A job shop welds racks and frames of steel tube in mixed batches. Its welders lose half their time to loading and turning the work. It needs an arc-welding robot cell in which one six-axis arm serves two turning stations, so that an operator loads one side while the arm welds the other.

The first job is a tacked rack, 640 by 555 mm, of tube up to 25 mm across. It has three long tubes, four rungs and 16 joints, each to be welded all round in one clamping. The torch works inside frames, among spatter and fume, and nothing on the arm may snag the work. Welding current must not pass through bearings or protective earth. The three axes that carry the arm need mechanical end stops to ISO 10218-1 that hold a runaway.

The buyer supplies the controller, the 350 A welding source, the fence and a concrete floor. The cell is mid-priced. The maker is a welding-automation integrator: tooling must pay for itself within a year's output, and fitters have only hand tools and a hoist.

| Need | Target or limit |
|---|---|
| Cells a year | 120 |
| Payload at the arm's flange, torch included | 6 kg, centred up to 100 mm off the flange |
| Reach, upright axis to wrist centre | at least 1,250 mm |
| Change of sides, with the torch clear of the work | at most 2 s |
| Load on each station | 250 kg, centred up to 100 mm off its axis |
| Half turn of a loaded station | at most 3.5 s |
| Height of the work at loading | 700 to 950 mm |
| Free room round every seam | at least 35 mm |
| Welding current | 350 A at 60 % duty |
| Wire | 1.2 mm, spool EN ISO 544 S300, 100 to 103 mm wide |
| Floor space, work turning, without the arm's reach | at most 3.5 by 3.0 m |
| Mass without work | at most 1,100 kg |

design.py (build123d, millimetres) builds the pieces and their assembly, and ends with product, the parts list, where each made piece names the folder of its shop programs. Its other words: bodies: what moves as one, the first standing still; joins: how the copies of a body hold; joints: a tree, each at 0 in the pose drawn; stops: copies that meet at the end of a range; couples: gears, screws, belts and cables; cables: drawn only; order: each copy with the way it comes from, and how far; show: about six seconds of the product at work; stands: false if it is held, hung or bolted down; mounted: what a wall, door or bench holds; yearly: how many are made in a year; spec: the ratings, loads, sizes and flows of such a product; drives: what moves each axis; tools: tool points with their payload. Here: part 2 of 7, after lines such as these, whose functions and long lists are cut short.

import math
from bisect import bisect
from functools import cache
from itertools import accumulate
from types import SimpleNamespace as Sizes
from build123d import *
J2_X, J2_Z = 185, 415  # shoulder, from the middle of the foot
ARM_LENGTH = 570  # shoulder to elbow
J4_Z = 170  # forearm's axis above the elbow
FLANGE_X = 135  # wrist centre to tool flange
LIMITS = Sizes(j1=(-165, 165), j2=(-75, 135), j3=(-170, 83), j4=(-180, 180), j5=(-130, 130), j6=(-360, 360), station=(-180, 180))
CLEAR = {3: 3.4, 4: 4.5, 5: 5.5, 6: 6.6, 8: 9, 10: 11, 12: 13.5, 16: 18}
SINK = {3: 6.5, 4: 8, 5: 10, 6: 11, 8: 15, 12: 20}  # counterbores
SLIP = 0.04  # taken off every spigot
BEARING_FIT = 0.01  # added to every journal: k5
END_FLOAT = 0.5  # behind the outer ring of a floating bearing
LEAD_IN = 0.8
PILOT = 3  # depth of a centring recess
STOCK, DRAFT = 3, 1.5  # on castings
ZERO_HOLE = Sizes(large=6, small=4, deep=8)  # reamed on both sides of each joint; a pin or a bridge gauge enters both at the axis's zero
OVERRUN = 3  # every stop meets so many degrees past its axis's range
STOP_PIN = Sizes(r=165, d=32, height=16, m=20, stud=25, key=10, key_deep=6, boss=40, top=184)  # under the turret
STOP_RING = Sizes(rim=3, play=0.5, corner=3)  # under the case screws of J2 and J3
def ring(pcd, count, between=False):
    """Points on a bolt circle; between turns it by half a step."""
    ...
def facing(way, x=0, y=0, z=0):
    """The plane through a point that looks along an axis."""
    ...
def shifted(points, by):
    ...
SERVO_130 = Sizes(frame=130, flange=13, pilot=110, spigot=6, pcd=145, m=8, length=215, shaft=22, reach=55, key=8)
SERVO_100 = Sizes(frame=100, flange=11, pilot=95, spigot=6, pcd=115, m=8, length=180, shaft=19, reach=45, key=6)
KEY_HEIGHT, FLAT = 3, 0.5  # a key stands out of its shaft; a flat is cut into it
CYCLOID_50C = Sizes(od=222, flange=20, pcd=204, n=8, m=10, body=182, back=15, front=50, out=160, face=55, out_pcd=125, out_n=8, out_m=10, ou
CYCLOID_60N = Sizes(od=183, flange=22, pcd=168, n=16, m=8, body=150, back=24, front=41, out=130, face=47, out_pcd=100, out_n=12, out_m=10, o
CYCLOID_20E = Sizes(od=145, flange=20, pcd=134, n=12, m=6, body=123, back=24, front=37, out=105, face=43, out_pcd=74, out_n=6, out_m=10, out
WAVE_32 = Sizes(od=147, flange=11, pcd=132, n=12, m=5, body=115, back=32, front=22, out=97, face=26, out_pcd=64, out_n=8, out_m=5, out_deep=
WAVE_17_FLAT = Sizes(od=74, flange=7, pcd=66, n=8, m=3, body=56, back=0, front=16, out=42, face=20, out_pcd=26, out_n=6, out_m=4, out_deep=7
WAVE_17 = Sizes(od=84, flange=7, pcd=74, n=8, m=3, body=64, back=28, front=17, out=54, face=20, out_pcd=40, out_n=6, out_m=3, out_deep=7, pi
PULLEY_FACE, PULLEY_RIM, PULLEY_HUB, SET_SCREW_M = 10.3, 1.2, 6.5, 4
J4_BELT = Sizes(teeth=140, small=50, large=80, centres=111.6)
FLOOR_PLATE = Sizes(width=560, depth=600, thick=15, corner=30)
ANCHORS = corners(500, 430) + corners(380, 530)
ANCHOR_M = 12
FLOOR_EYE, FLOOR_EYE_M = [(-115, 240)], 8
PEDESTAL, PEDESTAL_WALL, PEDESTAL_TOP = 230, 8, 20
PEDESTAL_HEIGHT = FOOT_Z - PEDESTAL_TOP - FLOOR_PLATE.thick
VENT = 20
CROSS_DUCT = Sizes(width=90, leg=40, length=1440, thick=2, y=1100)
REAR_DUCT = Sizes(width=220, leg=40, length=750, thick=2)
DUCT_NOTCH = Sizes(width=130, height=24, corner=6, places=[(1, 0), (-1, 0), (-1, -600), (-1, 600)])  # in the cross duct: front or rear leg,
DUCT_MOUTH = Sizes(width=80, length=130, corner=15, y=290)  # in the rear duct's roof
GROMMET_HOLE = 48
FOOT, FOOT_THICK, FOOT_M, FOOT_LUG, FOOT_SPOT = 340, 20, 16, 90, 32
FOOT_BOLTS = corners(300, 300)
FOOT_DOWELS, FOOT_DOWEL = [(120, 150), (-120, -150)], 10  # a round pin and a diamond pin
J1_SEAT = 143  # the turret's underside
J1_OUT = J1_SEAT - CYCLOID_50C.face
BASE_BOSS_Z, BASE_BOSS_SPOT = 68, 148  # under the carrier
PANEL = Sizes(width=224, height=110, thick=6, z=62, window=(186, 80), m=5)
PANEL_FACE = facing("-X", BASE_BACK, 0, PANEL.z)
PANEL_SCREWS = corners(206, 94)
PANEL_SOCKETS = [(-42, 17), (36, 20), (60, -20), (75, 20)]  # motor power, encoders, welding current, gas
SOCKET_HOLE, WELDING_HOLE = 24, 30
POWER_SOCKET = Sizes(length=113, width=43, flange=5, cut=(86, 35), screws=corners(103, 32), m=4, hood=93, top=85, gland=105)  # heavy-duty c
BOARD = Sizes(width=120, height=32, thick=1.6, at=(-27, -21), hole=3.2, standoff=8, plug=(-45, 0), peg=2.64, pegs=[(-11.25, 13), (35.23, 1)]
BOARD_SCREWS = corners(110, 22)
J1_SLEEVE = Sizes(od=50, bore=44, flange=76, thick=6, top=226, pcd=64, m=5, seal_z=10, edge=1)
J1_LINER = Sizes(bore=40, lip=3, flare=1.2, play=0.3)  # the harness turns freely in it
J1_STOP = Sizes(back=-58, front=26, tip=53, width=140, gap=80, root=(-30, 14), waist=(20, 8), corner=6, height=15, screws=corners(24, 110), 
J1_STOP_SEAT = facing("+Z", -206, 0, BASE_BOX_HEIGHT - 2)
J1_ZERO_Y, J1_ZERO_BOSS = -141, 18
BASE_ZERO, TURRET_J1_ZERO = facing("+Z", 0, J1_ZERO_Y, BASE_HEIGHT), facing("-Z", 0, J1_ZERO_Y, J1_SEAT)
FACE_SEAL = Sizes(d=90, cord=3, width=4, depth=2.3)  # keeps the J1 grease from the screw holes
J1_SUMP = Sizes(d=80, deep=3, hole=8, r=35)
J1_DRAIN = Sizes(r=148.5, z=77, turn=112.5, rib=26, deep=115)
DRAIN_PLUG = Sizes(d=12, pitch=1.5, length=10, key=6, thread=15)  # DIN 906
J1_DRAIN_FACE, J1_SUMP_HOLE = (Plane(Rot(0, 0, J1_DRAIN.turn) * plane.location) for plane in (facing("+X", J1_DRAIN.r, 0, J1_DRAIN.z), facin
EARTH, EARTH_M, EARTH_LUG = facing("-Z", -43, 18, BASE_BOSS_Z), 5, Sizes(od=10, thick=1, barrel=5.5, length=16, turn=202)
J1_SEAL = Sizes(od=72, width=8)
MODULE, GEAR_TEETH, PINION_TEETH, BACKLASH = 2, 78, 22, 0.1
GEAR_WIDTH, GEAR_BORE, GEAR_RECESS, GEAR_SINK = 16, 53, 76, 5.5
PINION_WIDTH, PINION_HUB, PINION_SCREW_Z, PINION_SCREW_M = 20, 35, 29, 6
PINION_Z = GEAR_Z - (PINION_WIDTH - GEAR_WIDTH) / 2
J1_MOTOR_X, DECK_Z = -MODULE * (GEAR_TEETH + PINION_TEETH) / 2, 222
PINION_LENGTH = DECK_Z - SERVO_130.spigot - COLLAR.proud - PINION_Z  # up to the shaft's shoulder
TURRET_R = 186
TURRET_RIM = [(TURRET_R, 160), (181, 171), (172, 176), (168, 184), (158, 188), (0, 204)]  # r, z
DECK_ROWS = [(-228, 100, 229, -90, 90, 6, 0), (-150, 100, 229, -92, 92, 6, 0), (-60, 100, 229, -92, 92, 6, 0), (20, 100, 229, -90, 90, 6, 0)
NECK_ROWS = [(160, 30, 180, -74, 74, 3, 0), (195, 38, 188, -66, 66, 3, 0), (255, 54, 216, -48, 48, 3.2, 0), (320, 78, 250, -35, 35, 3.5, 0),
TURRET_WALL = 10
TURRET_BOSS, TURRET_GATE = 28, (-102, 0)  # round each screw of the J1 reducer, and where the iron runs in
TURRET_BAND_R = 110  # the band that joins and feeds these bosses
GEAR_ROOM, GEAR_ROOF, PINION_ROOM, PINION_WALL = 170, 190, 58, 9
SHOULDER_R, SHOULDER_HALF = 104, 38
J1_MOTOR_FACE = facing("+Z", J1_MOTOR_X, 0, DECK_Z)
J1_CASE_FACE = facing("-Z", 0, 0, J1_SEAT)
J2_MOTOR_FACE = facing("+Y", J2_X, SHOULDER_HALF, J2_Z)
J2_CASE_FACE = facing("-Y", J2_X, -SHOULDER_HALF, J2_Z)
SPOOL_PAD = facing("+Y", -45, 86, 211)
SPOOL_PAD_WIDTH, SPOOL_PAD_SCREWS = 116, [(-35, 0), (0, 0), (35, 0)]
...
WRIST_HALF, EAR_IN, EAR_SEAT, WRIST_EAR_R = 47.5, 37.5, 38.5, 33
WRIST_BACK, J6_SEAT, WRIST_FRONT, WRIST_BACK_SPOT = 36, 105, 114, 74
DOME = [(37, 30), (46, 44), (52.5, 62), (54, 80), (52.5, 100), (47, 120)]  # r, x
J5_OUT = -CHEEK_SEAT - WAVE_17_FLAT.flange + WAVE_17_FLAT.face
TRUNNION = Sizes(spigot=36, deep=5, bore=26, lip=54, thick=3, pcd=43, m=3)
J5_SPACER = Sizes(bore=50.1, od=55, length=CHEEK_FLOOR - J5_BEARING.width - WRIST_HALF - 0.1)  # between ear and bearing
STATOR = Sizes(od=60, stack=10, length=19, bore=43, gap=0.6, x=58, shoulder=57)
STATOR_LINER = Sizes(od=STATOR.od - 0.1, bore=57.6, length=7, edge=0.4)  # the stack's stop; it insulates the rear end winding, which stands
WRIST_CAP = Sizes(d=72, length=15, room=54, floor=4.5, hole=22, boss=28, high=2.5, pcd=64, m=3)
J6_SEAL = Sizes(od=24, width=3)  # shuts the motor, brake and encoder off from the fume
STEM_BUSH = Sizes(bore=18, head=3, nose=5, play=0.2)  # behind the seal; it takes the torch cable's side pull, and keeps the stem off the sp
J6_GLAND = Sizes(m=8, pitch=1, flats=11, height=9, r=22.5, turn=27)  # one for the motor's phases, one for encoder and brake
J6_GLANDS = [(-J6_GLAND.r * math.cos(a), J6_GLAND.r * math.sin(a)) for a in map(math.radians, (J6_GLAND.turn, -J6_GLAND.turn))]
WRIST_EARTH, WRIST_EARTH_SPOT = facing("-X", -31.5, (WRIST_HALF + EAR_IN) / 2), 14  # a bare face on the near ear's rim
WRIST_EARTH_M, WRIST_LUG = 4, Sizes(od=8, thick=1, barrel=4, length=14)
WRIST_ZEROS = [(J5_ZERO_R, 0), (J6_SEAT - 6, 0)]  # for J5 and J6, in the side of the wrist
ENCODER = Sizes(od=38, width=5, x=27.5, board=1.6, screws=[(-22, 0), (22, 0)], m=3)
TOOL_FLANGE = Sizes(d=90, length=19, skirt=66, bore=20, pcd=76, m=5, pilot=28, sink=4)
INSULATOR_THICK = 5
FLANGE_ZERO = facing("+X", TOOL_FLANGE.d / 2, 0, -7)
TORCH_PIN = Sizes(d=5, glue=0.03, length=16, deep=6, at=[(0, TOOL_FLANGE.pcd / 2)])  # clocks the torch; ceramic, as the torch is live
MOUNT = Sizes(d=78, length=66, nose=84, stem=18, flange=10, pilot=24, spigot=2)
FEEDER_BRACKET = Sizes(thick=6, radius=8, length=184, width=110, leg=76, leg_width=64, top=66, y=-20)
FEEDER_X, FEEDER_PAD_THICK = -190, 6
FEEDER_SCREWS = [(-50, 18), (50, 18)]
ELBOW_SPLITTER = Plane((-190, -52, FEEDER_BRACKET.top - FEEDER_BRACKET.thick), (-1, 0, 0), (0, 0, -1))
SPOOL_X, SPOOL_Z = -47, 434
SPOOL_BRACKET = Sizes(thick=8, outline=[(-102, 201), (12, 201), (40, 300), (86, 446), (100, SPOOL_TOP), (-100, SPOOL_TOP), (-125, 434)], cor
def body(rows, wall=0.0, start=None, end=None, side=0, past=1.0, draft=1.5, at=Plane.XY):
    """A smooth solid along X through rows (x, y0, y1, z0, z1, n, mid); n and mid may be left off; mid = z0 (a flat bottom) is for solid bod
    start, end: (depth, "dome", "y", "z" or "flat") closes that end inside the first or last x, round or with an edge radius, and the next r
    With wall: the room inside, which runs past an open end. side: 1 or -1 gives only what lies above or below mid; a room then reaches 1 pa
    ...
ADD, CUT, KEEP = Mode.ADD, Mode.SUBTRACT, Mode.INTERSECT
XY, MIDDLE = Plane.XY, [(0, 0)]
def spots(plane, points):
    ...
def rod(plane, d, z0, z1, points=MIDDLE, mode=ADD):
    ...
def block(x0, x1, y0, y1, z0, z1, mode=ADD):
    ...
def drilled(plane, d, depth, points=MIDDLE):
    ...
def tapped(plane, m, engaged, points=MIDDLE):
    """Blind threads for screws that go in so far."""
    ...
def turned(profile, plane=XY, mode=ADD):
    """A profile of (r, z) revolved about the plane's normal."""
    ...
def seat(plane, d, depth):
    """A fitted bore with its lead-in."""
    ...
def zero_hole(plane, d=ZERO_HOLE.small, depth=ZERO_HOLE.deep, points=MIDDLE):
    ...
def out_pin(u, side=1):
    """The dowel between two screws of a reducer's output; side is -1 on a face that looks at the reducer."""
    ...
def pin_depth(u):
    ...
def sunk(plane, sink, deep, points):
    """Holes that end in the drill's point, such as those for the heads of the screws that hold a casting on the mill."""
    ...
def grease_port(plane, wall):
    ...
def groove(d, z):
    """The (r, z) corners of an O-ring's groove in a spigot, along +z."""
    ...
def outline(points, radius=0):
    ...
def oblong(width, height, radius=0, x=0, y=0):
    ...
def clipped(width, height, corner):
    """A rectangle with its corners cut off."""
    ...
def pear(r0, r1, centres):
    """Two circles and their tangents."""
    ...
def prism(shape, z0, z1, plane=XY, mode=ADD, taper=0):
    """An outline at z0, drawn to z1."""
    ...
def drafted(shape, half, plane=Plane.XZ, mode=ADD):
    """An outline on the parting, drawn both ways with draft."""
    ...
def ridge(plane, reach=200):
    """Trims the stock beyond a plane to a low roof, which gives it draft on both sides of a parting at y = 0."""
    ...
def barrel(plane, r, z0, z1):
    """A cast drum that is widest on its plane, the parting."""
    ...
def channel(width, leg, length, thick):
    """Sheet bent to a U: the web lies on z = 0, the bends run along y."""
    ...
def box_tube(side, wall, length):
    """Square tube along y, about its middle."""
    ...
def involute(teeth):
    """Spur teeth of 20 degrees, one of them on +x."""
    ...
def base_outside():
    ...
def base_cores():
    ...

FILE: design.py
def make_base():
    foot, carrier = facing("+Z", z=FOOT_THICK), facing("-Z", z=BASE_BOSS_Z)
    with BuildPart() as base:
        add(base_outside())
        add(base_cores(), mode=CUT)
        block(-300, 300, -300, 300, -10, 0, CUT)
        rod(foot, FOOT_SPOT, 0, 5, FOOT_BOLTS, CUT)
        drilled(foot, CLEAR[FOOT_M], FOOT_THICK, FOOT_BOLTS)
        for x, y in FOOT_DOWELS:
            seat(facing("-Z", x, y), FOOT_DOWEL, FOOT_THICK + 5)
        seat(facing("+Z", z=J1_OUT + PILOT), CYCLOID_50C.out, PILOT)
        turned([(FACE_SEAL.d / 2 + i * FACE_SEAL.width / 2, z) for i, z in ((-1, 0), (1, 0), (1, -FACE_SEAL.depth), (-1, -FACE_SEAL.depth))], XY.offset(J1_OUT), CUT)
        rod(carrier, BASE_BOSS_SPOT, 0, 2.5, mode=CUT)
        drilled(XY.offset(J1_OUT), J1_SUMP.d, J1_SUMP.deep)
        drilled(J1_SUMP_HOLE, J1_SUMP.hole, J1_OUT - J1_DRAIN.z)
        rod(J1_DRAIN_FACE, DRAIN_PLUG.d, 1, -DRAIN_PLUG.thread, mode=CUT)
        sunk(J1_DRAIN_FACE, DRAIN_PLUG.d - DRAIN_PLUG.pitch, J1_DRAIN.deep, MIDDLE)
        tapped(EARTH, EARTH_M, 7)
        seat(carrier, J1_SLEEVE.od, J1_OUT - BASE_BOSS_Z)
        drilled(carrier, CLEAR[CYCLOID_50C.out_m], J1_OUT - BASE_BOSS_Z, ring(CYCLOID_50C.out_pcd, CYCLOID_50C.out_n))
        tapped(carrier, J1_SLEEVE.m, 10, ring(J1_SLEEVE.pcd, 4))
        drilled(carrier, CYCLOID_50C.pin.d, J1_OUT - BASE_BOSS_Z, out_pin(CYCLOID_50C))
        zero_hole(BASE_ZERO, ZERO_HOLE.large)
        prism(oblong(*J1_STOP.seat), 0, 5, J1_STOP_SEAT, CUT)
        drilled(J1_STOP_SEAT, J1_STOP.m, J1_STOP.wall, J1_STOP.screws)
        prism(oblong(300, 200), 0, 10, PANEL_FACE, CUT)
        prism(oblong(*PANEL.window, 12), 0, -18, PANEL_FACE, CUT)
        tapped(PANEL_FACE, PANEL.m, 7, PANEL_SCREWS)
    return base.part


@cache
def turret_outside():
    """Runs on below the seat, where the core's print closes it."""
    with BuildPart() as cast:
        turned([(0, J1_SEAT - 35), (TURRET_R, J1_SEAT - 35), *TURRET_RIM])
        add(body(DECK_ROWS, start=(60, "y"), end=(50, "y"), at=Plane.XZ))
        add(body(NECK_ROWS, at=Plane.ZX))
        barrel(facing("+Y", J2_X, 0, J2_Z), SHOULDER_R, -SHOULDER_HALF - STOCK, SHOULDER_HALF + STOCK)
        prism(oblong(SPOOL_PAD_WIDTH, 36, 8, y=7), -30, STOCK, SPOOL_PAD, taper=DRAFT)
        ridge(facing("-Z", z=J1_SEAT - 30), 260)
    return cast.part


@cache
def turret_cores():
    low, skirt, waist = J1_SEAT - STOCK - 1, TURRET_R - TURRET_WALL, GEAR_ROOM / 2 + TURRET_WALL + 1
    with BuildPart() as under:
        step = J1_SEAT + CYCLOID_50C.back - 1
        turned([(TURRET_BAND_R, low), (skirt, low), (skirt, 160), (160, 174), (waist + 4, 184), (waist, 180), (waist, 170), (TURRET_BAND_R, 162)])
        rod(XY, TURRET_BOSS, low, 171, [*ring(CYCLOID_50C.pcd, CYCLOID_50C.n, True), TURRET_GATE], CUT)
        rod(XY, J1_ZERO_BOSS, low, GEAR_ROOF, [(0, J1_ZERO_Y)], CUT)
        prism(oblong(82, 154, 40, -168), low, DECK_Z - 16, taper=DRAFT)  # under the deck's tail
        prism(oblong(44, 156, 20, J1_MOTOR_X - 50), low, DECK_Z - 18, taper=DRAFT)  # under the J1 motor
        prism(oblong(84, 158, 20, J1_MOTOR_X - 30), 172, DECK_Z - 17, taper=DRAFT)
        rod(J1_MOTOR_FACE, 22, 0, -27, ring(SERVO_130.pcd, 4, True), CUT)  # bosses for its screws
        rod(XY, PINION_ROOM + 2 * PINION_WALL, PINION_Z - 3 - PINION_WALL, DECK_Z, [(J1_MOTOR_X, 0)], CUT)  # a wall round the pinion shuts the grease in
        turned([(0, low), (CYCLOID_50C.body / 2 - STOCK, low), (CYCLOID_50C.body / 2 - STOCK, step), (GEAR_ROOM / 2, step + 2), (GEAR_ROOM / 2, GEAR_ROOF - 4), (GEAR_ROOM / 2 - 4, GEAR_ROOF), (0, GEAR_ROOF)])
        turned([(0, PINION_Z), (PINION_ROOM / 2 - STOCK, PINION_Z), (PINION_ROOM / 2 - STOCK, DECK_Z + 30), (0, DECK_Z + 33)], facing("+Z", J1_MOTOR_X))
        turned([(0, GEAR_ROOF - 1), (J1_SLEEVE.od / 2, GEAR_ROOF - 1), (J1_SLEEVE.od / 2, DECK_Z + 30), (0, DECK_Z + 33)])
        prism(oblong(124, 80, 24, -26), GEAR_ROOF - 1, DECK_Z - 18, taper=DRAFT)  # thins the deck over the gear
        prism(oblong(42, 64, 14, 140), low, 225, taper=DRAFT)  # up into the neck
        prism(oblong(44, 56, 12, 121), 176, 225, taper=DRAFT)
        rod(XY, STOP_PIN.boss, low, STOP_PIN.top, [(STOP_PIN.r, 0)], CUT)
        prism(oblong(40, 76, 14, 154), STOP_PIN.top, 225, taper=DRAFT)  # thins the iron over the stop pin
        with BuildPart(mode=Mode.PRIVATE) as neck:
            add(body(NECK_ROWS, TURRET_WALL, at=Plane.ZX))
            block(0, 400, -100, 100, GEAR_ROOF + 14, 345, KEEP)
            rod(facing("+Y", J2_X, 0, J2_Z), 2 * (SHOULDER_R - 6), -60, 60, mode=CUT)
        add(neck.part)
    with BuildPart() as shoulder:
        wide, narrow, back = CYCLOID_60N.body / 2 - STOCK, SERVO_130.pilot / 2 - STOCK, CYCLOID_60N.back - SHOULDER_HALF
        turned([(0, -70), (wide - 1, -70), (wide, -SHOULDER_HALF - STOCK), (wide, back - 2), (J2_ROOM_R, back + 1), (J2_ROOM_R, 6), (J2_ROOM_R - 4, 10), (narrow, 10), (narrow, SHOULDER_HALF + STOCK), (narrow - 1, 70), (0, 70)], facing("+Y", J2_X, 0, J2_Z))
    return [under.part, shoulder.part]


def motor_seat(plane, motor, depth):
    seat(plane, motor.pilot, depth)
    tapped(plane, motor.m, 14, ring(motor.pcd, 4, True))


def case_seat(plane, unit, engaged):
    seat(plane, unit.body, unit.back + 2)
    tapped(plane, unit.m, engaged, ring(unit.pcd, unit.n, True))


def make_turret():
    deck = facing("+Z", z=DECK_Z)
    with BuildPart() as turret:
        add(turret_outside())
        add(turret_cores(), mode=CUT)
        block(-300, 300, -300, 300, 0, J1_SEAT, CUT)
        prism(oblong(*DECK_CUT), 0, 12, deck, CUT)
        case_seat(J1_CASE_FACE, CYCLOID_50C, 15)
        tapped(J1_CASE_FACE, STOP_PIN.m, STOP_PIN.stud, [(STOP_PIN.r, 0)])
        zero_hole(TURRET_J1_ZERO, ZERO_HOLE.large, GEAR_ROOF + 2 - J1_SEAT)
        zero_hole(TURRET_J2_ZERO)
        motor_seat(J1_MOTOR_FACE, SERVO_130, SERVO_130.spigot + 1)
        drilled(J1_MOTOR_FACE, PINION_ROOM, DECK_Z - PINION_Z + 3)
        seat(deck, J1_SEAL.od, J1_SEAL.width)
        drilled(deck, J1_SLEEVE.od + 6, DECK_Z - GEAR_ROOF + 1)
        for plane in J1_GREASE:
            grease_port(plane, DECK_Z - GEAR_ROOF)
        tapped(deck, HARNESS_PLATE.m, 7, HARNESS_PLATE.screws)
        drilled(deck, DRAIN, 20, DRAINS)
        sunk(deck, *DRAIN_SINK, DRAINS)
        tapped(TURRET_SPLITTER, SPLITTER.m, 8, LARGE_SPLITTER.screws)
        for plane in (J2_MOTOR_FACE, J2_CASE_FACE):
            rod(plane, 2 * SHOULDER_R + 4, 0, 10, mode=CUT)
        case_seat(J2_CASE_FACE, CYCLOID_60N, 13)
        motor_seat(J2_MOTOR_FACE, SERVO_130, SHOULDER_HALF - 9)
        for plane in J2_GREASE:
            grease_port(plane, SHOULDER_R - J2_ROOM_R)
        prism(oblong(*SPOOL_PAD_CUT), 0, 12, SPOOL_PAD, CUT)
        tapped(SPOOL_PAD, 8, 12, SPOOL_PAD_SCREWS)
    return turret.part


ARM_HUBS = [(0, CYCLOID_60N), (ARM_LENGTH, CYCLOID_20E)]


def stop_lug():
    g = STOP_LUG
    flanks = [(g.inner, -g.spread), (g.outer, -g.spread), (g.outer, g.spread), (g.inner, g.spread)]
    return Rot(0, 0, J3_STOP.at) * outline([(r, r * math.tan(math.radians(turn))) for r, turn in flanks], g.corner)


@cache
def lower_arm_outside():
    with BuildPart() as cast:
        add(body(ARM_ROWS, **ARM_ENDS))
        for x, _ in ARM_HUBS:
            barrel(facing("+Y", x, ARM_MID, 0), HUB_R, ARM_OUT - STOCK - ARM_MID, ARM_IN + PILOT + STOCK - ARM_MID)
        turned([(0, -18), (20, -18), (17, -2), (15, 0), (0, 0)], ARM_BOSS)
        prism(oblong(*STOP_POCKET.pad), STOP_POCKET.deep, -STOP_POCKET.deep, J2_STOP_SEAT, taper=-2 * DRAFT)
        prism(stop_lug(), -STOP_LUG.top, -STOP_LUG.root, facing("-Y", J3_STOP.x), taper=-DRAFT)
        turned(shifted([(i * STOP_LUG.bevel, j * STOP_LUG.bevel) for i, j in ((-1, 0), (1, 0), (1, -2))], (STOP_LUG.outer, STOP_LUG.top)), facing("+Y", J3_STOP.x), CUT)  # the lug passes under the harness
    return cast.part


@cache
def lower_arm_cores():
    with BuildPart() as core:
        add(body(ARM_ROWS, ARM_WALL, **ARM_ENDS))
        prism(oblong(*STOP_POCKET.pad), 0, -STOP_POCKET.wall, J2_STOP_SEAT, CUT, 4 * DRAFT)  # thickens the wall under the J2 stop
        for x, _ in ARM_HUBS:
            hub = facing("+Y", x, 0, 0)
            turned([(0, HUB_FLOOR - 2), (66, HUB_FLOOR - 2), (80, -94), (0, -94)], hub, CUT)
            turned([(0, ARM_OUT), (HUB_R + 8, ARM_OUT), (HUB_R - 3, ARM_OUT + 19), (0, ARM_OUT + 19)], hub, CUT)
            turned([(0, ARM_OUT - 30), (HUB_MOUTH / 2 - 1, ARM_OUT - 30), (HUB_MOUTH / 2, ARM_OUT - STOCK), (HUB_MOUTH / 2, HUB_FLOOR - 2), (0, HUB_FLOOR - 2)], hub)
    return [core.part]


def stop_pocket():
    p = STOP_POCKET
    return oblong(STOP_BLOCK.length + p.play, STOP_BLOCK.width + 2 * p.corner, p.corner)


def make_lower_arm():
    with BuildPart() as arm:
        add(lower_arm_outside())
        add(lower_arm_cores(), mode=CUT)
        for x, unit in ARM_HUBS:
            inner, outer, floor = facing("+Y", x, ARM_IN + PILOT, 0), facing("-Y", x, ARM_OUT, 0), facing("-Y", x, HUB_FLOOR, 0)
            for plane in (inner, outer):
                rod(plane, 2 * HUB_R + 4, 0, 10, mode=CUT)
            seat(inner, unit.out, PILOT)
            drilled(inner.offset(-PILOT), unit.pin.d, pin_depth(unit), out_pin(unit, -1))
            rod(floor, HUB_SPOT, 0, 3, mode=CUT)
            drilled(floor, DRAIN, ARM_IN - HUB_FLOOR, HUB_HOLDS)
            for plane in (floor, inner.offset(-PILOT)):
                sunk(plane, *HUB_SINK, HUB_HOLDS)
            drilled(floor, CLEAR[unit.out_m], ARM_IN - HUB_FLOOR, ring(unit.out_pcd, unit.out_n))
            tapped(outer, HUB_CAP.m, 9, ring(HUB_CAP.pcd, 4, True))
        tapped(ARM_BOSS, 8, 8)
        tapped(ARM_EARTH, EARTH_M, 9)
        prism(stop_pocket(), 0, STOP_POCKET.deep + 1, J2_STOP_SEAT, CUT)
        drilled(J2_STOP_SEAT, STOP_BLOCK.m, STOP_POCKET.wall + 1, STOP_BLOCK.screws)
        rod(facing("+Y", J3_STOP.x), 2 * HUB_R + 4, ARM_IN + PILOT, STOP_LUG.top, mode=CUT)  # the lug clears the J3 stop ring
        for plane in ARM_ZEROS:
            zero_hole(plane, depth=ARM_WALL + 4)
    return arm.part


@cache
def elbow_outside():
    axis = facing("+X", 0, 0, J4_Z)
    with BuildPart() as cast:
        with BuildPart(mode=Mode.PRIVATE) as ear:
            prism(pear(TUBE_R - 0.5, EAR_R, J4_BELT.centres), 10, TUBE_BACK - EAR_FRONT - 5, BELT_FACE)
            ridge(facing("+X", EAR_FRONT + STOCK, 0, J4_Z))
        add(ear.part)
        turned([(0, TUBE_BACK - 10), (TUBE_R, TUBE_BACK - 10), (TUBE_R, J4_SEAT + 10), (0, J4_SEAT + 10)], axis)
        ridge(facing("-X", TUBE_BACK - 5.5, 0, J4_Z))
        ridge(facing("+X", J4_SEAT + 4, 0, J4_Z))
        add(body(WEB_ROWS, at=Plane.ZX))
        barrel(facing("+Y"), ELBOW_R, ELBOW_CASE_Y - STOCK, ELBOW_MOTOR_Y + STOCK)
        drafted(oblong(40, 56, 5, FEEDER_PAD.origin.X - STOCK + 20, FEEDER_PAD.origin.Z), 32)
        turned([(0, -14), (HARNESS_PAD_D / 2 + 2, -14), (HARNESS_PAD_D / 2, STOCK), (0, STOCK)], HARNESS_PAD)
        turned([(0, -10), (LIFTING.boss / 2 + 3, -10), (LIFTING.boss / 2, STOCK + 1), (0, STOCK + 1)], LIFTING_FACE)
        ridge(LIFTING_FACE.offset(STOCK), LIFTING.boss)
    return cast.part


@cache
def elbow_cores():
    with BuildPart() as tube:
        rear, front, room, step = J4_BEARING.od / 2 - 6, WAVE_32.body / 2 - STOCK, TUBE_R - ELBOW_WALL, J4_SEAT - WAVE_32.back
        turned([(0, TUBE_BACK - 32), (rear, TUBE_BACK - 28), (rear, TUBE_BACK + 16), (room - 6, TUBE_BACK + 18), (room, TUBE_BACK + 24), (room, step - 10), (front, step), (front, J4_SEAT + 30), (0, J4_SEAT + 36)], facing("+X", 0, 0, J4_Z))
        with BuildPart(mode=Mode.PRIVATE) as web:
            add(body(WEB_ROWS, ELBOW_WALL, at=Plane.ZX))
            block(TUBE_BACK + 26, step - 12, -60, 60, 20, 130, KEEP)
            rod(facing("+Y"), 2 * ELBOW_R + 2, -60, 60, mode=CUT)
        add(web.part)
        turned([(0, -LIFTING.wall), (LIFTING.boss / 2 - 3, -LIFTING.wall), (LIFTING.boss / 2 + 3, 0), (0, 0)], LIFTING_FACE, CUT)
    with BuildPart() as joint:
        wide, narrow, back = CYCLOID_20E.body / 2 - STOCK, SERVO_100.pilot / 2 - STOCK, ELBOW_CASE_Y + CYCLOID_20E.back
        turned([(0, -70), (wide - 1, -70), (wide, ELBOW_CASE_Y - STOCK), (wide, back), (wide - 1, back + 2), (wide - 1, 8), (wide - 5, 12), (narrow, 12), (narrow, ELBOW_MOTOR_Y + STOCK), (narrow - 1, 66), (0, 66)], facing("+Y"))
    return [tube.part, joint.part]


J3_WALL = ELBOW_R - CYCLOID_20E.body / 2 + STOCK + 1
J4_MOTOR_FACE = Plane(BELT_FACE.location * Pos(J4_BELT.centres, 0))


def make_elbow():
    with BuildPart() as elbow:
        add(elbow_outside())
        add(elbow_cores(), mode=CUT)
        for plane in (J3_MOTOR_FACE, J3_CASE_FACE):
            rod(plane, 2 * ELBOW_R + 4, 0, 10, mode=CUT)
        case_seat(J3_CASE_FACE, CYCLOID_20E, 15)
        motor_seat(J3_MOTOR_FACE, SERVO_100, ELBOW_MOTOR_Y - 11)
        for plane in J3_GREASE:
            grease_port(plane, J3_WALL)
        rod(J4_CASE_FACE, 2 * TUBE_R + 4, 0, 10, mode=CUT)
        case_seat(J4_CASE_FACE, WAVE_32, 9)
        prism(pear(TUBE_R + 2, EAR_R + 2, J4_BELT.centres), 0, 10, BELT_FACE, CUT)
        seat(BELT_FACE, J4_BEARING.od, J4_BEARING.width + END_FLOAT)
        drilled(BELT_FACE, J4_BEARING.od - 6, 19)
        prism(oblong(J4_WINDOW + TENSION, J4_WINDOW, 6), 0, -26, J4_MOTOR_FACE, CUT)
        tapped(J4_MOTOR_FACE, J4_PLATE.m, 9, J4_PLATE.slots)
        tapped(BELT_FACE, BELT_COVER.m, 10, BELT_COVER_SCREWS)
        prism(oblong(*FEEDER_PAD_CUT), 0, 10, FEEDER_PAD, CUT)
        tapped(FEEDER_PAD, 6, 10, FEEDER_PAD_SCREWS)
        rod(HARNESS_PAD, HARNESS_PAD_D + 6, 0, 10, mode=CUT)
        tapped(HARNESS_PAD, HARNESS_CLIP.m, 9)
        rod(LIFTING_FACE, LIFTING.boss + 6, 0, 10, mode=CUT)
        drilled(LIFTING_FACE, LIFTING.m, LIFTING.wall + 1)
        for plane in ELBOW_ZEROS:
            zero_hole(plane)
    return elbow.part


def scallop(x, y, r):
    """A groove for a screw of the belt cover, open to the outside."""
    out = math.degrees(math.atan2(y, x - min(max(x - abs(y) * (TUBE_R - EAR_R) / J4_BELT.centres, 0), J4_BELT.centres)))
    return Location((x, y), out) * oblong(40, 2 * r, r - 0.5, 20 - r)


@cache
def belt_cover_outside():
    c = BELT_COVER
    with BuildPart() as cast:
        prism(pear(TUBE_R, EAR_R, J4_BELT.centres), -STOCK, c.depth, taper=c.taper)
        fillet(cast.edges().group_by(Axis.Z)[-1], c.edge)
        turned([(0, c.depth - 2), (35, c.depth - 2), (34, c.depth + 4), (0, c.depth + 4)])  # pad for the sleeve
        for x, y in BELT_COVER_SCREWS:
            prism(scallop(x, y, c.scallop), c.rim + 2, c.depth + 1, mode=CUT, taper=-DRAFT)
    return cast.part


@cache
def belt_cover_cores():
    c = BELT_COVER
    with BuildPart() as core:
        prism(pear(TUBE_R - c.wall, EAR_R - c.wall, J4_BELT.centres), -STOCK, c.depth - c.wall - 1, taper=c.taper)
        fillet(core.edges().group_by(Axis.Z)[-1], c.edge - c.wall)
        for x, y in BELT_COVER_SCREWS:
            prism(scallop(x, y, c.scallop + c.wall - 1), -STOCK, c.depth, mode=CUT, taper=-DRAFT)
    return [core.part]


SLEEVE_PAD = facing("+Z", z=BELT_COVER.depth + 2)


def make_belt_cover():
    c = BELT_COVER
    with BuildPart() as cover:
        add(belt_cover_outside())
        add(belt_cover_cores(), mode=CUT)
        block(-100, 200, -100, 100, -10, 0, CUT)
        rod(SLEEVE_PAD, 74, 0, 5, mode=CUT)
        drilled(SLEEVE_PAD, J4_SLEEVE.od + 0.5, 12)
        drilled(SLEEVE_PAD, J4_SLEEVE.m, 12, ring(J4_SLEEVE.pcd, 4, True))
        rod(XY, SINK[c.m], c.rim, c.rim + 3, BELT_COVER_SCREWS, CUT)
        rod(XY, CLEAR[c.m], 0, c.rim, BELT_COVER_SCREWS, CUT)
    return cover.part


def cheek_pocket(plane, depth, taper):
    """The hollow of a cheek or its cover, from the rim inward, less the screws' bosses."""
    wide = COVER.boss + abs(depth) * math.tan(math.radians(taper))
    with BuildPart() as pocket:
        prism(outline(POCKET, 20), 0, depth, plane, taper=taper)
        for at in spots(plane, COVER_SCREWS[1:]):
            turned([(0, 0), (COVER.boss, 0), (wide, depth), (0, depth)], Plane(at), CUT)
    return pocket.part


@cache
def forearm_outside():
    hub = FOREARM_HUB
    with BuildPart() as cast:
        turned([(0, J4_OUT - 10), (hub.r, J4_OUT - 10), (hub.r, hub.front - 4), (hub.r - 14, hub.front + 10), (0, hub.front + 10)], facing("+X"))
        ridge(facing("-X", J4_OUT - PILOT - 4))
        add(body(FOREARM_ROWS, end=(54, "z"), at=Plane.XZ))
        block(200, 720, -CHEEK_OUT - STOCK, CHEEK_OUT + STOCK, -100, 130, KEEP)
        for way in (1, -1):
            add(cheek_pocket(Plane.XZ.offset(way * (CHEEK_OUT + STOCK)), way * (CHEEK_FLOOR - CHEEK_OUT - STOCK), DRAFT), mode=CUT)
    return cast.part


@cache
def forearm_cores():
    hub = FOREARM_HUB
    with BuildPart() as fork:
        drafted(outline(CHANNEL, 5), CHEEK_IN)
        turned([(0, J4_OUT - 34), (hub.bore / 2 - STOCK, J4_OUT - 32), (hub.bore / 2 - STOCK, hub.front), (hub.spot / 2 + 1, hub.front), (hub.spot / 2 + 1, 284), (36, 292), (0, 292)], facing("+X"))
    with BuildPart() as room:
        drafted(outline(MOTOR_ROOM, 6), CHEEK_IN)
        drafted(oblong(J5_WINDOW[0] - 4, J5_WINDOW[1] - 4, 6, J5_MOTOR_X, J5_MOTOR_Z), CHEEK_OUT + 20)
    return [fork.part, room.part]

def make_forearm():
    hub, back, floor = FOREARM_HUB, facing("-X", J4_OUT - PILOT), facing("+X", FOREARM_HUB.floor)
    with BuildPart() as forearm:
        add(forearm_outside())
        add(forearm_cores(), mode=CUT)
        block(J4_OUT - PILOT, 720, -CHEEK_OUT, CHEEK_OUT, -100, 130, KEEP)
        seat(back, WAVE_32.out, PILOT)
        drilled(back.offset(-PILOT), WAVE_32.pin.d, pin_depth(WAVE_32), out_pin(WAVE_32, -1))
        zero_hole(FOREARM_J4_ZERO)
        zero_hole(FOREARM_J5_ZERO, depth=CHEEK_OUT - CHEEK_IN + 1)
        drilled(back, hub.bore, 22)
        drilled(back, SLEEVE_BUSH.flange + 1, PILOT + SLEEVE_BUSH.thick + SLEEVE_BUSH.play)
        rod(floor, hub.seat, 0, 4, mode=CUT)
        drilled(floor, CLEAR[WAVE_32.out_m], hub.floor - J4_OUT, ring(WAVE_32.out_pcd, WAVE_32.out_n, True))
        rod(J5_CASE_FACE, WAVE_17_FLAT.od + 2, 0, 15, mode=CUT)
        seat(J5_CASE_FACE, WAVE_17_FLAT.body, 10)
        drilled(J5_CASE_FACE, WAVE_17_FLAT.m, 10, ring(WAVE_17_FLAT.pcd, WAVE_17_FLAT.n, True))
        prism(oblong(*J5_PLATE_SEAT, 6), 0, 15, J5_MOTOR_FACE, CUT)
        prism(oblong(*J5_WINDOW, 6), 0, -10, J5_MOTOR_FACE, CUT)
        prism(oblong(*J5_WINDOW, 6), CHEEK_IN - 1, CHEEK_OUT, facing("+Y", J5_MOTOR_X, 0, J5_MOTOR_Z), CUT)
        drilled(J5_MOTOR_FACE, J5_PLATE.m, 10, J5_PLATE.slots)
        seat(J5_BEARING_FACE, J5_BEARING.od, J5_BEARING.width + END_FLOAT)
        drilled(J5_BEARING_FACE, J5_BEARING.od - 4, 12)
        prism(oblong(*CABLE_SLOT), 0, CHEEK_IN - 1 - CHEEK_OUT, CABLE_HOLE, CUT)
        drilled(COUPLING_FLOOR, COUPLING_CLIP.m, 12, COUPLING_SCREWS)
        rod(Plane.XZ, DRAIN, -CHEEK_OUT, CHEEK_OUT, FOREARM_HOLDS, CUT)
        tapped(facing("-Y", y=-CHEEK_OUT), COVER.m, 8, COVER_SCREWS)
        tapped(facing("+Y", y=CHEEK_OUT), COVER.m, 8, [(x, -z) for x, z in COVER_SCREWS])
    return forearm.part


@cache
def cover_outside(side):
    """A forearm cover lies on z = 0 and rises toward side; x and y are the forearm's x and z."""
    with BuildPart() as cast:
        add(body([(*r[:3], r[3] - STOCK, r[4] + STOCK, *r[5:]) for r in COVER_ROWS], **COVER_ENDS, at=XY.offset(-side * STOCK)))
        prism(oblong(500, 300, 0, COVER_ROWS[0][0] + 252), -side * (STOCK - 0.5), side * 40, mode=KEEP, taper=2 * DRAFT)
    return cast.part


def cover_core(side):
    return cheek_pocket(XY.offset(-side * STOCK), side * (COVER.room + STOCK), 4)


def forearm_cover(side):
    with BuildPart() as cover:
        add(cover_outside(side))
        add(cover_core(side), mode=CUT)
        block(200, 720, -100, 130, 0, side * 40, KEEP)
        rod(XY, SINK[COVER.m], side * COVER.seat, side * 40, COVER_SCREWS, CUT)
        rod(XY, CLEAR[COVER.m], 0, side * COVER.seat, COVER_SCREWS, CUT)
    return cover.part


def make_far_cover():
    return forearm_cover(1)


def make_near_cover():
    return forearm_cover(-1)


@cache
def wrist_outside():
    with BuildPart() as cast:
        with BuildSketch(Plane.XY) as half:
            with BuildLine():
                Spline(*[(x, r) for r, x in DOME])
                Polyline(DOME[-1][::-1], (DOME[-1][1], 0), (DOME[0][1], 0), DOME[0][::-1])
            make_face()
        revolve(axis=Axis.X)
        ridge(facing("+X", WRIST_FRONT + STOCK))
        drafted(pear(WRIST_EAR_R + 1.5, WRIST_EAR_R - 3, 66), WRIST_HALF + STOCK + 1)
        block(-50, 130, -WRIST_HALF - STOCK, WRIST_HALF + STOCK, -60, 60, KEEP)
    return cast.part


@cache
def wrist_cores():
    with BuildPart() as core:
        drafted(oblong(WRIST_BACK - STOCK + 55, 124, 6, (WRIST_BACK - STOCK - 55) / 2), EAR_IN)
        r = STATOR.shoulder / 2 - STOCK
        turned([(0, 20), (r, 20), (r, 76), (r + 3, 80), (r + 3, WRIST_FRONT + 24), (0, WRIST_FRONT + 27)], facing("+X"))
    return [core.part]


J6_CASE_FACE, WRIST_BACK_FACE = facing("+X", J6_SEAT), facing("-X", WRIST_BACK)
STATOR_MOUTH, LINER_SEAT = J6_CASE_FACE.offset(-WAVE_17.back - 2), facing("+X", STATOR.x - STATOR_LINER.length)


def make_wrist():
    near, far, floor = facing("+Y", y=WRIST_HALF), facing("-Y", y=-WRIST_HALF), facing("+Y", y=-EAR_SEAT)
    with BuildPart() as wrist:
        add(wrist_outside())
        add(wrist_cores(), mode=CUT)
        block(-50, WRIST_FRONT, -WRIST_HALF, WRIST_HALF, -60, 60, KEEP)
        rod(J6_CASE_FACE, WAVE_17.od + 1, 0, 12, mode=CUT)
        case_seat(J6_CASE_FACE, WAVE_17, 5)
        seat(STATOR_MOUTH, STATOR.od, STATOR_MOUTH.origin.X - LINER_SEAT.origin.X)
        rod(WRIST_BACK_FACE, WRIST_BACK_SPOT, 0, 10, mode=CUT)
        seat(WRIST_BACK_FACE, STATOR.shoulder, LINER_SEAT.origin.X - WRIST_BACK)
        tapped(WRIST_BACK_FACE, WRIST_CAP.m, 7, ring(WRIST_CAP.pcd, 4, True))
        seat(far, WAVE_17_FLAT.out, WRIST_HALF + J5_OUT)
        seat(near, TRUNNION.spigot, 11)
        drilled(near, TRUNNION.m, 11, ring(TRUNNION.pcd, 4, True))
        rod(floor, TRUNNION.spigot - 1, 0, 2, mode=CUT)
        drilled(floor, CLEAR[WAVE_17_FLAT.out_m], 10, ring(WAVE_17_FLAT.out_pcd, WAVE_17_FLAT.out_n))
        drilled(floor, WAVE_17_FLAT.pin.d, 10, out_pin(WAVE_17_FLAT))
        zero_hole(near, points=WRIST_ZEROS)
        rod(WRIST_EARTH, WRIST_EARTH_SPOT, 0, 5, mode=CUT)
        tapped(WRIST_EARTH, WRIST_EARTH_M, 7)
    return wrist.part


# ================================================================ pedestal and ducts
def make_floor_plate():
    p = FLOOR_PLATE
    with BuildPart() as plate:
        prism(clipped(p.width, p.depth, p.corner), 0, p.thick)
        rod(XY, CLEAR[ANCHOR_M] + 2.5, 0, p.thick, ANCHORS, CUT)
        rod(XY, FLOOR_EYE_M, 0, p.thick, FLOOR_EYE, CUT)
    return plate.part


def make_pedestal_tube():
    with BuildPart() as tube:
        box_tube(PEDESTAL, PEDESTAL_WALL, PEDESTAL_HEIGHT)
    return tube.part


def make_pedestal_top():
    top = facing("+Z", z=PEDESTAL_TOP)
    with BuildPart() as plate:
        prism(oblong(FOOT, FOOT, 12), 0, PEDESTAL_TOP)
        drilled(top, VENT, PEDESTAL_TOP)
        drilled(top, FOOT_M, PEDESTAL_TOP, FOOT_BOLTS)
        drilled(top, FOOT_DOWEL, PEDESTAL_TOP, FOOT_DOWELS)
    return plate.part


def make_cross_duct():
    """The arm's lines cross it from the rear duct, and leave at the back with both welding returns."""
    d, n = CROSS_DUCT, DUCT_NOTCH
    with BuildPart() as duct:
        channel(d.width, d.leg, d.length, d.thick)
        for side, y in n.places:
            prism(oblong(n.width, 2 * n.height, n.corner, y, d.leg), 0, side * d.width, Plane.YZ, CUT)
    return duct.part


def duct_mouth(grow=0):
    m = DUCT_MOUTH
    return oblong(m.width + 2 * grow, m.length + 2 * grow, m.corner + grow, y=m.y)


def make_rear_duct():
    d = REAR_DUCT
    with BuildPart() as duct:
        channel(d.width, d.leg, d.length, d.thick)
        prism(duct_mouth(), 0, d.thick, mode=CUT)
    return duct.part


# ================================================================ inside the base and the turret
BOARD_POSTS = shifted(BOARD_SCREWS, BOARD.at)
POWER_SCREWS = shifted(POWER_SOCKET.screws, PANEL_SOCKETS[0])


def make_connector_plate():
    with BuildPart() as plate:
        prism(oblong(PANEL.width, PANEL.height, 8), 0, PANEL.thick)
        rod(XY, CLEAR[PANEL.m], 0, PANEL.thick, PANEL_SCREWS, CUT)
        prism(oblong(*POWER_SOCKET.cut, 2, *PANEL_SOCKETS[0]), 0, PANEL.thick, mode=CUT)
        rod(XY, POWER_SOCKET.m, 0, PANEL.thick, POWER_SCREWS, CUT)
        rod(XY, SOCKET_HOLE, 0, PANEL.thick, PANEL_SOCKETS[1::2], CUT)
        rod(XY, WELDING_HOLE, 0, PANEL.thick, [PANEL_SOCKETS[2]], CUT)
        rod(XY, 3, 0, PANEL.thick, BOARD_POSTS, CUT)
    return plate.part


def make_battery_board():
    with BuildPart() as board:
        prism(oblong(BOARD.width, BOARD.height), 0, BOARD.thick)
        rod(XY, BOARD.hole, 0, BOARD.thick, BOARD_SCREWS, CUT)
        rod(XY, BOARD.peg, 0, BOARD.thick, BOARD.pegs, CUT)  # for the cell's holder, Keystone 2460
    return board.part


def j1_sleeve_profile():
    s = J1_SLEEVE
    r, top = (s.od - SLIP) / 2, s.top - BASE_BOSS_Z
    return [(s.bore / 2 + s.edge, -s.thick), (s.flange / 2, -s.thick), (s.flange / 2, 0), (r, 0), (r, top - 2), (r - 0.7, top), (s.bore / 2 + s.edge, top), (s.bore / 2, top - s.edge), (s.bore / 2, s.edge - s.thick)]


def make_j1_sleeve():
    with BuildPart() as sleeve:
        turned(j1_sleeve_profile())
        turned(groove(J1_SLEEVE.od - SLIP, J1_SLEEVE.seal_z), mode=CUT)
        drilled(XY, CLEAR[J1_SLEEVE.m], J1_SLEEVE.thick, ring(J1_SLEEVE.pcd, 4))
    return sleeve.part


def make_j1_liner():
    """z = 0 lies on the sleeve's top."""
    n, s = J1_LINER, J1_SLEEVE
    r, out, end = n.bore / 2, (s.bore - n.play) / 2, BASE_BOSS_Z - s.thick - s.top - 1
    with BuildPart() as liner:
        turned([(r + n.flare, n.lip), (s.od / 2, n.lip), (s.od / 2, 0), (out, 0), (out, end), (r + n.flare / 2, end), (r, end + n.lip), (r, 0)])
    return liner.part


def make_j1_stop():
    """Two screwed-down feet, and between them the tongue, whose head stands in the stop pin's way."""
    s = J1_STOP
    head = STOP_PIN.r * math.sin(math.radians(LIMITS.j1[1] + OVERRUN)) - STOP_PIN.d / 2
    side = [(s.back, s.width / 2), (s.front, s.width / 2), (s.front, s.gap / 2), (s.root[0], s.gap / 2), s.root, s.waist, (s.front, head), (s.tip, head)]
    with BuildPart() as stop:
        prism(outline(side + [(x, -y) for x, y in side[::-1]], s.corner), 0, s.height)
        rod(XY, CLEAR[s.m], 0, s.height, s.screws, CUT)
        drilled(XY.offset(s.height), SINK[s.m], s.sink, s.screws)
    return stop.part


def stop_ring(s, ear):
    """It lies on the reducer's flange; the lower arm's stop swings round from one flank of its ear to the other."""
    u, g = s.unit, STOP_RING
    rim = u.od / 2 + g.rim
    with BuildPart() as stop:
        rod(XY, 2 * rim, 0, s.thick)
        prism(outline(ear, g.corner), 0, s.thick)
        fillet(stop.edges().filter_by(Axis.Z).filter_by(lambda edge: edge.is_interior and abs(math.hypot(edge.center().X, edge.center().Y) - rim) < 0.01), s.root)
        rod(XY, u.body + g.play, 0, s.thick, mode=CUT)
        rod(XY, CLEAR[u.m], 0, s.thick, ring(u.pcd, u.n, True), CUT)
    return stop.part


def make_j2_stop_ring():
    """One broad ear, whose flanks meet the two buffers squarely."""
    s, cap = J2_STOP, STOP_BLOCK.length / 2 + BUFFER.length
    tip = s.r + BUFFER.d / 2
    flank = [(s.r - BUFFER.d / 2, cap), (tip, cap), (tip, cap + s.ear)]
    front, back = ([tuple(Vector(x, way * y).rotate(Axis.Z, s.at + turn + way * OVERRUN))[:2] for x, y in flank] for way, turn in zip((-1, 1), s.turns))
    return stop_ring(s, [(0, 0), *front, *back[::-1]])


def make_j3_stop_ring():
    """One ear, whose flanks hold the two buffers square to the arm's lug."""
    s, b = J3_STOP, J3_BUFFER
    flank = [(s.unit.body / 2, b.length - s.ear), (s.r - b.d / 2, b.length), (s.r + b.d / 2, b.length), (s.r + b.d / 2, b.length + s.ear)]
    front, back = ([tuple(Vector(x, way * y).rotate(Axis.Z, s.at + turn + way * (OVERRUN + STOP_LUG.spread)))[:2] for x, y in flank] for way, turn in zip((-1, 1), s.turns))
    with BuildPart() as stop:
        add(stop_ring(s, front + back[::-1]))
        for face in J3_BUFFER_FACES:
            tapped(face, b.m, b.stud)
    return stop.part


def make_j2_stop_block():
    s = STOP_BLOCK
    with BuildPart() as stop:
        prism(oblong(s.length, s.width), 0, s.height)
        rod(XY, CLEAR[s.m], 0, s.height, s.screws, CUT)
        drilled(XY.offset(s.height), SINK[s.m], s.sink, s.screws)
        for face in BUFFER_FACES:
            tapped(face, BUFFER.m, BUFFER.stud)
    return stop.part


def make_harness_plate():
    p = HARNESS_PLATE
    with BuildPart() as plate:
        prism(oblong(p.width, p.length, p.corner), 0, p.thick)
        rod(XY, GROMMET_HOLE, 0, p.thick, mode=CUT)
        rod(XY, CLEAR[p.m], 0, p.thick, p.screws, CUT)
    return plate.part


def make_centre_gear():
    unit, top = CYCLOID_50C, facing("+Z", z=GEAR_WIDTH)
    with BuildPart() as gear:
        prism(involute(GEAR_TEETH), 0, GEAR_WIDTH)
        drilled(top, GEAR_BORE, GEAR_WIDTH)
        seat(facing("-Z"), unit.tail[0][0], PILOT)
        drilled(top, CLEAR[unit.in_m], GEAR_WIDTH, ring(unit.in_pcd, 6))
        drilled(top, GEAR_RECESS, GEAR_SINK)
    return gear.part


def make_pinion():
    m = SERVO_130
    with BuildPart() as pinion:
        prism(involute(PINION_TEETH), 0, PINION_WIDTH)
        rod(XY, PINION_HUB, PINION_WIDTH, PINION_LENGTH)
        seat(XY.offset(PINION_LENGTH), m.shaft, PINION_LENGTH)
        block(0, m.shaft / 2 + KEY_HEIGHT + 0.3, -m.key / 2, m.key / 2, 0, PINION_LENGTH, CUT)
        rod(facing("-X", z=PINION_SCREW_Z), PINION_SCREW_M, 0, PINION_HUB, mode=CUT)
    return pinion.part


def make_hub_cap():
    c = HUB_CAP
    with BuildPart() as cap:
        rod(XY, c.d, 0, c.thick)
        rod(XY, GROMMET_HOLE, 0, c.thick, mode=CUT)
        rod(XY, CLEAR[c.m], 0, c.thick, ring(c.pcd, 4, True), CUT)
    return cap.part


# ================================================================ elbow, forearm and wrist
def motor_plate(p):
    """Its slots let the motor slide, to tighten the belt."""
    with BuildPart() as plate:
        prism(oblong(p.width, p.height, p.corner), 0, p.thick)
        rod(XY, p.motor.pilot + 0.2, 0, p.thick, mode=CUT)
        rod(XY, p.motor.m, 0, p.thick, ring(p.motor.pcd, 4, True), CUT)
        with BuildSketch():
            with Locations(*p.slots):
                SlotCenterToCenter(TENSION, CLEAR[p.m])
        extrude(amount=p.thick, mode=CUT)
    return plate.part


def make_j4_motor_plate():
    return motor_plate(J4_PLATE)


def make_j5_motor_plate():
    return motor_plate(J5_PLATE)


DRIVE_TUBE_LENGTH = J4_INPUT_X - DRIVE_TUBE.back
DRIVE_TUBE_SHOULDER = J4_INPUT_X - TUBE_BACK - J4_BEARING.width
DRIVE_TUBE_FLAT = J4_INPUT_X - J4_PULLEY_X + PULLEY_HUB / 2


def make_drive_tube():
    """z = 0 lies on the J4 reducer's input; the pulley sits at the far end."""
    t, r, pilot = DRIVE_TUBE, (J4_BEARING.bore + BEARING_FIT) / 2, WAVE_32.tail[0][0] / 2
    with BuildPart() as tube:
        turned([(pilot, -PILOT), (t.od / 2, -PILOT), (t.od / 2, DRIVE_TUBE_SHOULDER), (r, DRIVE_TUBE_SHOULDER), (r, DRIVE_TUBE_LENGTH - LEAD_IN), (r - LEAD_IN, DRIVE_TUBE_LENGTH), (t.bore / 2, DRIVE_TUBE_LENGTH), (t.bore / 2, t.flange), (WAVE_32.bore / 2, t.flange), (WAVE_32.bore / 2, 0), (pilot, 0)])
        rod(XY, CLEAR[WAVE_32.in_m], 0, t.flange, ring(WAVE_32.in_pcd, 6), CUT)
        block(J4_BEARING.bore / 2 - FLAT, 40, -10, 10, DRIVE_TUBE_FLAT - 3, DRIVE_TUBE_FLAT + 3, CUT)
    return tube.part


def bush(bore, od, length):
    with BuildPart() as piece:
        rod(XY, od, 0, length)
        rod(XY, bore, 0, length, mode=CUT)
    return piece.part


def spacer(s):
    with BuildPart() as piece:
        rod(XY, s.od, 0, s.length)
        for end in (XY.offset(s.length), facing("-Z")):
            seat(end, s.bore, s.length - LEAD_IN)
    return piece.part


def make_j4_spacer():
    return spacer(J4_SPACER)


def make_j5_spacer():
    return spacer(J5_SPACER)


def sleeve_bush_profile():
    b = SLEEVE_BUSH
    r = (FOREARM_HUB.bore - b.play) / 2
    return [(b.bore / 2 + LEAD_IN, 0), (b.flange / 2, 0), (b.flange / 2, b.thick), (r, b.thick), (r, b.length - LEAD_IN), (r - LEAD_IN, b.length), (b.bore / 2, b.length), (b.bore / 2, LEAD_IN)]


def make_sleeve_bush():
    """Its flange is shut in between the forearm's hub and the J4 reducer."""
    with BuildPart() as piece:
        turned(sleeve_bush_profile())
    return piece.part


def make_j4_sleeve():
    s = J4_SLEEVE
    with BuildPart() as sleeve:
        turned([(s.bore / 2 + 3, s.thick), (s.flange / 2 - 1, s.thick), (s.flange / 2, s.thick - 1), (s.flange / 2, 0), (s.od / 2, 0), (s.od / 2, 1 - s.length), (s.od / 2 - 0.6, -s.length), (s.bore / 2, -s.length), (s.bore / 2, s.thick - 3)])
        rod(XY, CLEAR[s.m], 0, s.thick, ring(s.pcd, 4, True), CUT)
    return sleeve.part


TRUNNION_LENGTH = CHEEK_FLOOR - WRIST_HALF


def trunnion_profile():
    t, spigot, journal = TRUNNION, (TRUNNION.spigot - SLIP) / 2, (J5_BEARING.bore + BEARING_FIT) / 2
    return [(t.bore / 2, -t.deep), (spigot - 0.5, -t.deep), (spigot, 0.5 - t.deep), (spigot, 0), (journal - 0.5, 0), (journal, 0.5), (journal, TRUNNION_LENGTH), (t.lip / 2, TRUNNION_LENGTH), (t.lip / 2, TRUNNION_LENGTH + t.thick), (t.bore / 2, TRUNNION_LENGTH + t.thick)]


def make_trunnion():
    with BuildPart() as trunnion:
        turned(trunnion_profile())
        rod(XY, CLEAR[TRUNNION.m], 0, TRUNNION_LENGTH + TRUNNION.thick, ring(TRUNNION.pcd, 4, True), CUT)
    return trunnion.part


CAP_TOP, CAP_SEAT = WRIST_CAP.length + WRIST_CAP.high, J6_SEAL.width + STEM_BUSH.head


def make_wrist_cap():
    """Its room is centred on the brake's spigot."""
    c = WRIST_CAP
    with BuildPart() as cap:
        turned([(c.hole / 2, 0), (c.d / 2, 0), (c.d / 2, c.length - 1), (c.d / 2 - 1, c.length), (c.boss / 2, c.length), (c.boss / 2, CAP_TOP), (c.hole / 2, CAP_TOP)])
        seat(facing("-Z"), c.room, c.length - c.floor)
        seat(XY.offset(CAP_TOP), J6_SEAL.od, CAP_SEAT)
        rod(XY, CLEAR[c.m], 0, c.length, ring(c.pcd, 4, True), CUT)
        drilled(XY.offset(c.length), J6_GLAND.m, c.floor, J6_GLANDS)
        drilled(XY.offset(c.length), ENCODER.m, c.floor, ENCODER.screws)
    return cap.part


def stem_bush_profile():
    b = STEM_BUSH
    nose, head = (WRIST_CAP.hole - b.play) / 2, (J6_SEAL.od - SLIP) / 2
    return [(b.bore / 2 + LEAD_IN, -b.nose), (nose, -b.nose), (nose, 0), (head, 0), (head, b.head), (b.bore / 2, b.head), (b.bore / 2, LEAD_IN - b.nose)]


def make_stem_bush():
    """Its head is shut in between the wrist cap's shoulder and the seal."""
    with BuildPart() as piece:
        turned(stem_bush_profile())
    return piece.part


def make_stator_liner():
    n = STATOR_LINER
    with BuildPart() as liner:
        turned([(n.bore / 2, 0), (n.od / 2, 0), (n.od / 2, n.length), (n.bore / 2 + n.edge, n.length), (n.bore / 2, n.length - n.edge)])
    return liner.part


TOOL_FACE = FLANGE_X - J6_SEAT - WAVE_17.face  # the flange's thickness over the reducer's output


def make_tool_flange():
    """z = 0 is the tool's face."""
    f, unit = TOOL_FLANGE, WAVE_17
    with BuildPart() as flange:
        turned([(f.bore / 2, 0), (f.d / 2 - 1.5, 0), (f.d / 2, -1.5), (f.d / 2, -f.length), (f.skirt / 2, -f.length), (f.skirt / 2, -TOOL_FACE - 2), (f.bore / 2, -TOOL_FACE - 2)])
        seat(facing("-Z", z=-TOOL_FACE - 2), unit.out, 2)
        seat(XY, f.pilot, PILOT)
        drilled(XY, unit.pin.d, TOOL_FACE, out_pin(unit))
        drilled(XY, TORCH_PIN.d, TORCH_PIN.deep + 1, TORCH_PIN.at)
        zero_hole(FLANGE_ZERO)
        drilled(XY, CLEAR[unit.out_m], TOOL_FACE, ring(unit.out_pcd, unit.out_n))
        drilled(XY, SINK[unit.out_m], f.sink, ring(unit.out_pcd, unit.out_n))
        drilled(XY, f.m, f.length, ring(f.pcd, 4, True))
    return flange.part


def make_insulator():
    """Its recess centres the torch."""
    f, hole = TOOL_FLANGE, TOOL_FLANGE.bore / 2
    with BuildPart() as disc:
        turned([(hole, -2), ((f.pilot - 0.1) / 2, -2), ((f.pilot - 0.1) / 2, 0), (f.d / 2 - 1, 0), (f.d / 2 - 1, INSULATOR_THICK), (hole, INSULATOR_THICK)])
        seat(XY.offset(INSULATOR_THICK), MOUNT.pilot, PILOT)
        rod(XY, CLEAR[f.m], 0, INSULATOR_THICK, ring(f.pcd, 4, True), CUT)
        rod(XY, CLEAR[TORCH_PIN.d], 0, INSULATOR_THICK, TORCH_PIN.at, CUT)
    return disc.part


# ================================================================ feeder bracket and spool carrier
FEEDER_HOLES = [(FEEDER_X + x - FEEDER_PAD.origin.X, y) for x, y in FEEDER_SCREWS]
SPLITTER_HOLES = [(ELBOW_SPLITTER.origin.X + x - FEEDER_PAD.origin.X, ELBOW_SPLITTER.origin.Y + y) for x, y in SMALL_SPLITTER.screws]
BRACKET_LEG_HOLES = [(y, z + FEEDER_PAD.origin.Z - FEEDER_BRACKET.top) for y, z in FEEDER_PAD_SCREWS]
BRACKET_SHELF = 40  # the shelf widens this far from the leg, clear of the trunks that dive under it


def make_feeder_bracket():
    """The shelf's top is z = 0, the leg's back x = 0."""
    b = FEEDER_BRACKET
    with BuildPart() as bracket:
        with BuildSketch(Plane.XZ):
            add(oblong(200, 2 * b.leg, b.radius + b.thick, -100, -b.leg))
            add(oblong(200, 2 * b.leg, b.radius, -100 - b.thick, -b.leg - b.thick), mode=CUT)
            add(oblong(BRACKET_SHELF, b.leg, 0, -BRACKET_SHELF / 2, -b.leg / 2), mode=KEEP)
        extrude(amount=b.leg_width / 2, both=True)
        prism(oblong(b.length - BRACKET_SHELF, b.width, 3, -(b.length + BRACKET_SHELF) / 2, b.y), -b.thick, 0)
        drilled(XY, 6, b.thick, FEEDER_HOLES)
        drilled(XY, SPLITTER.m, b.thick, SPLITTER_HOLES)
        drilled(facing("+X"), CLEAR[6], b.thick, BRACKET_LEG_HOLES)
    return bracket.part


SPOOL_BRACKET_HOLES = [(SPOOL_PAD.origin.X + x, SPOOL_PAD.origin.Z) for x, _ in SPOOL_PAD_SCREWS]
SPINDLE_SCREWS, SPINDLE_SCREW_M = ring(30, 3), 8


def make_spool_bracket():
    """x and y are the turret's x and z."""
    b = SPOOL_BRACKET
    with BuildPart() as bracket:
        prism(outline(b.outline, b.corner), 0, b.thick)
        rod(XY, CLEAR[8], 0, b.thick, SPOOL_BRACKET_HOLES, CUT)
        rod(facing("+Z", SPOOL_X, SPOOL_Z), CLEAR[SPINDLE_SCREW_M], 0, b.thick, SPINDLE_SCREWS, CUT)
    return bracket.part
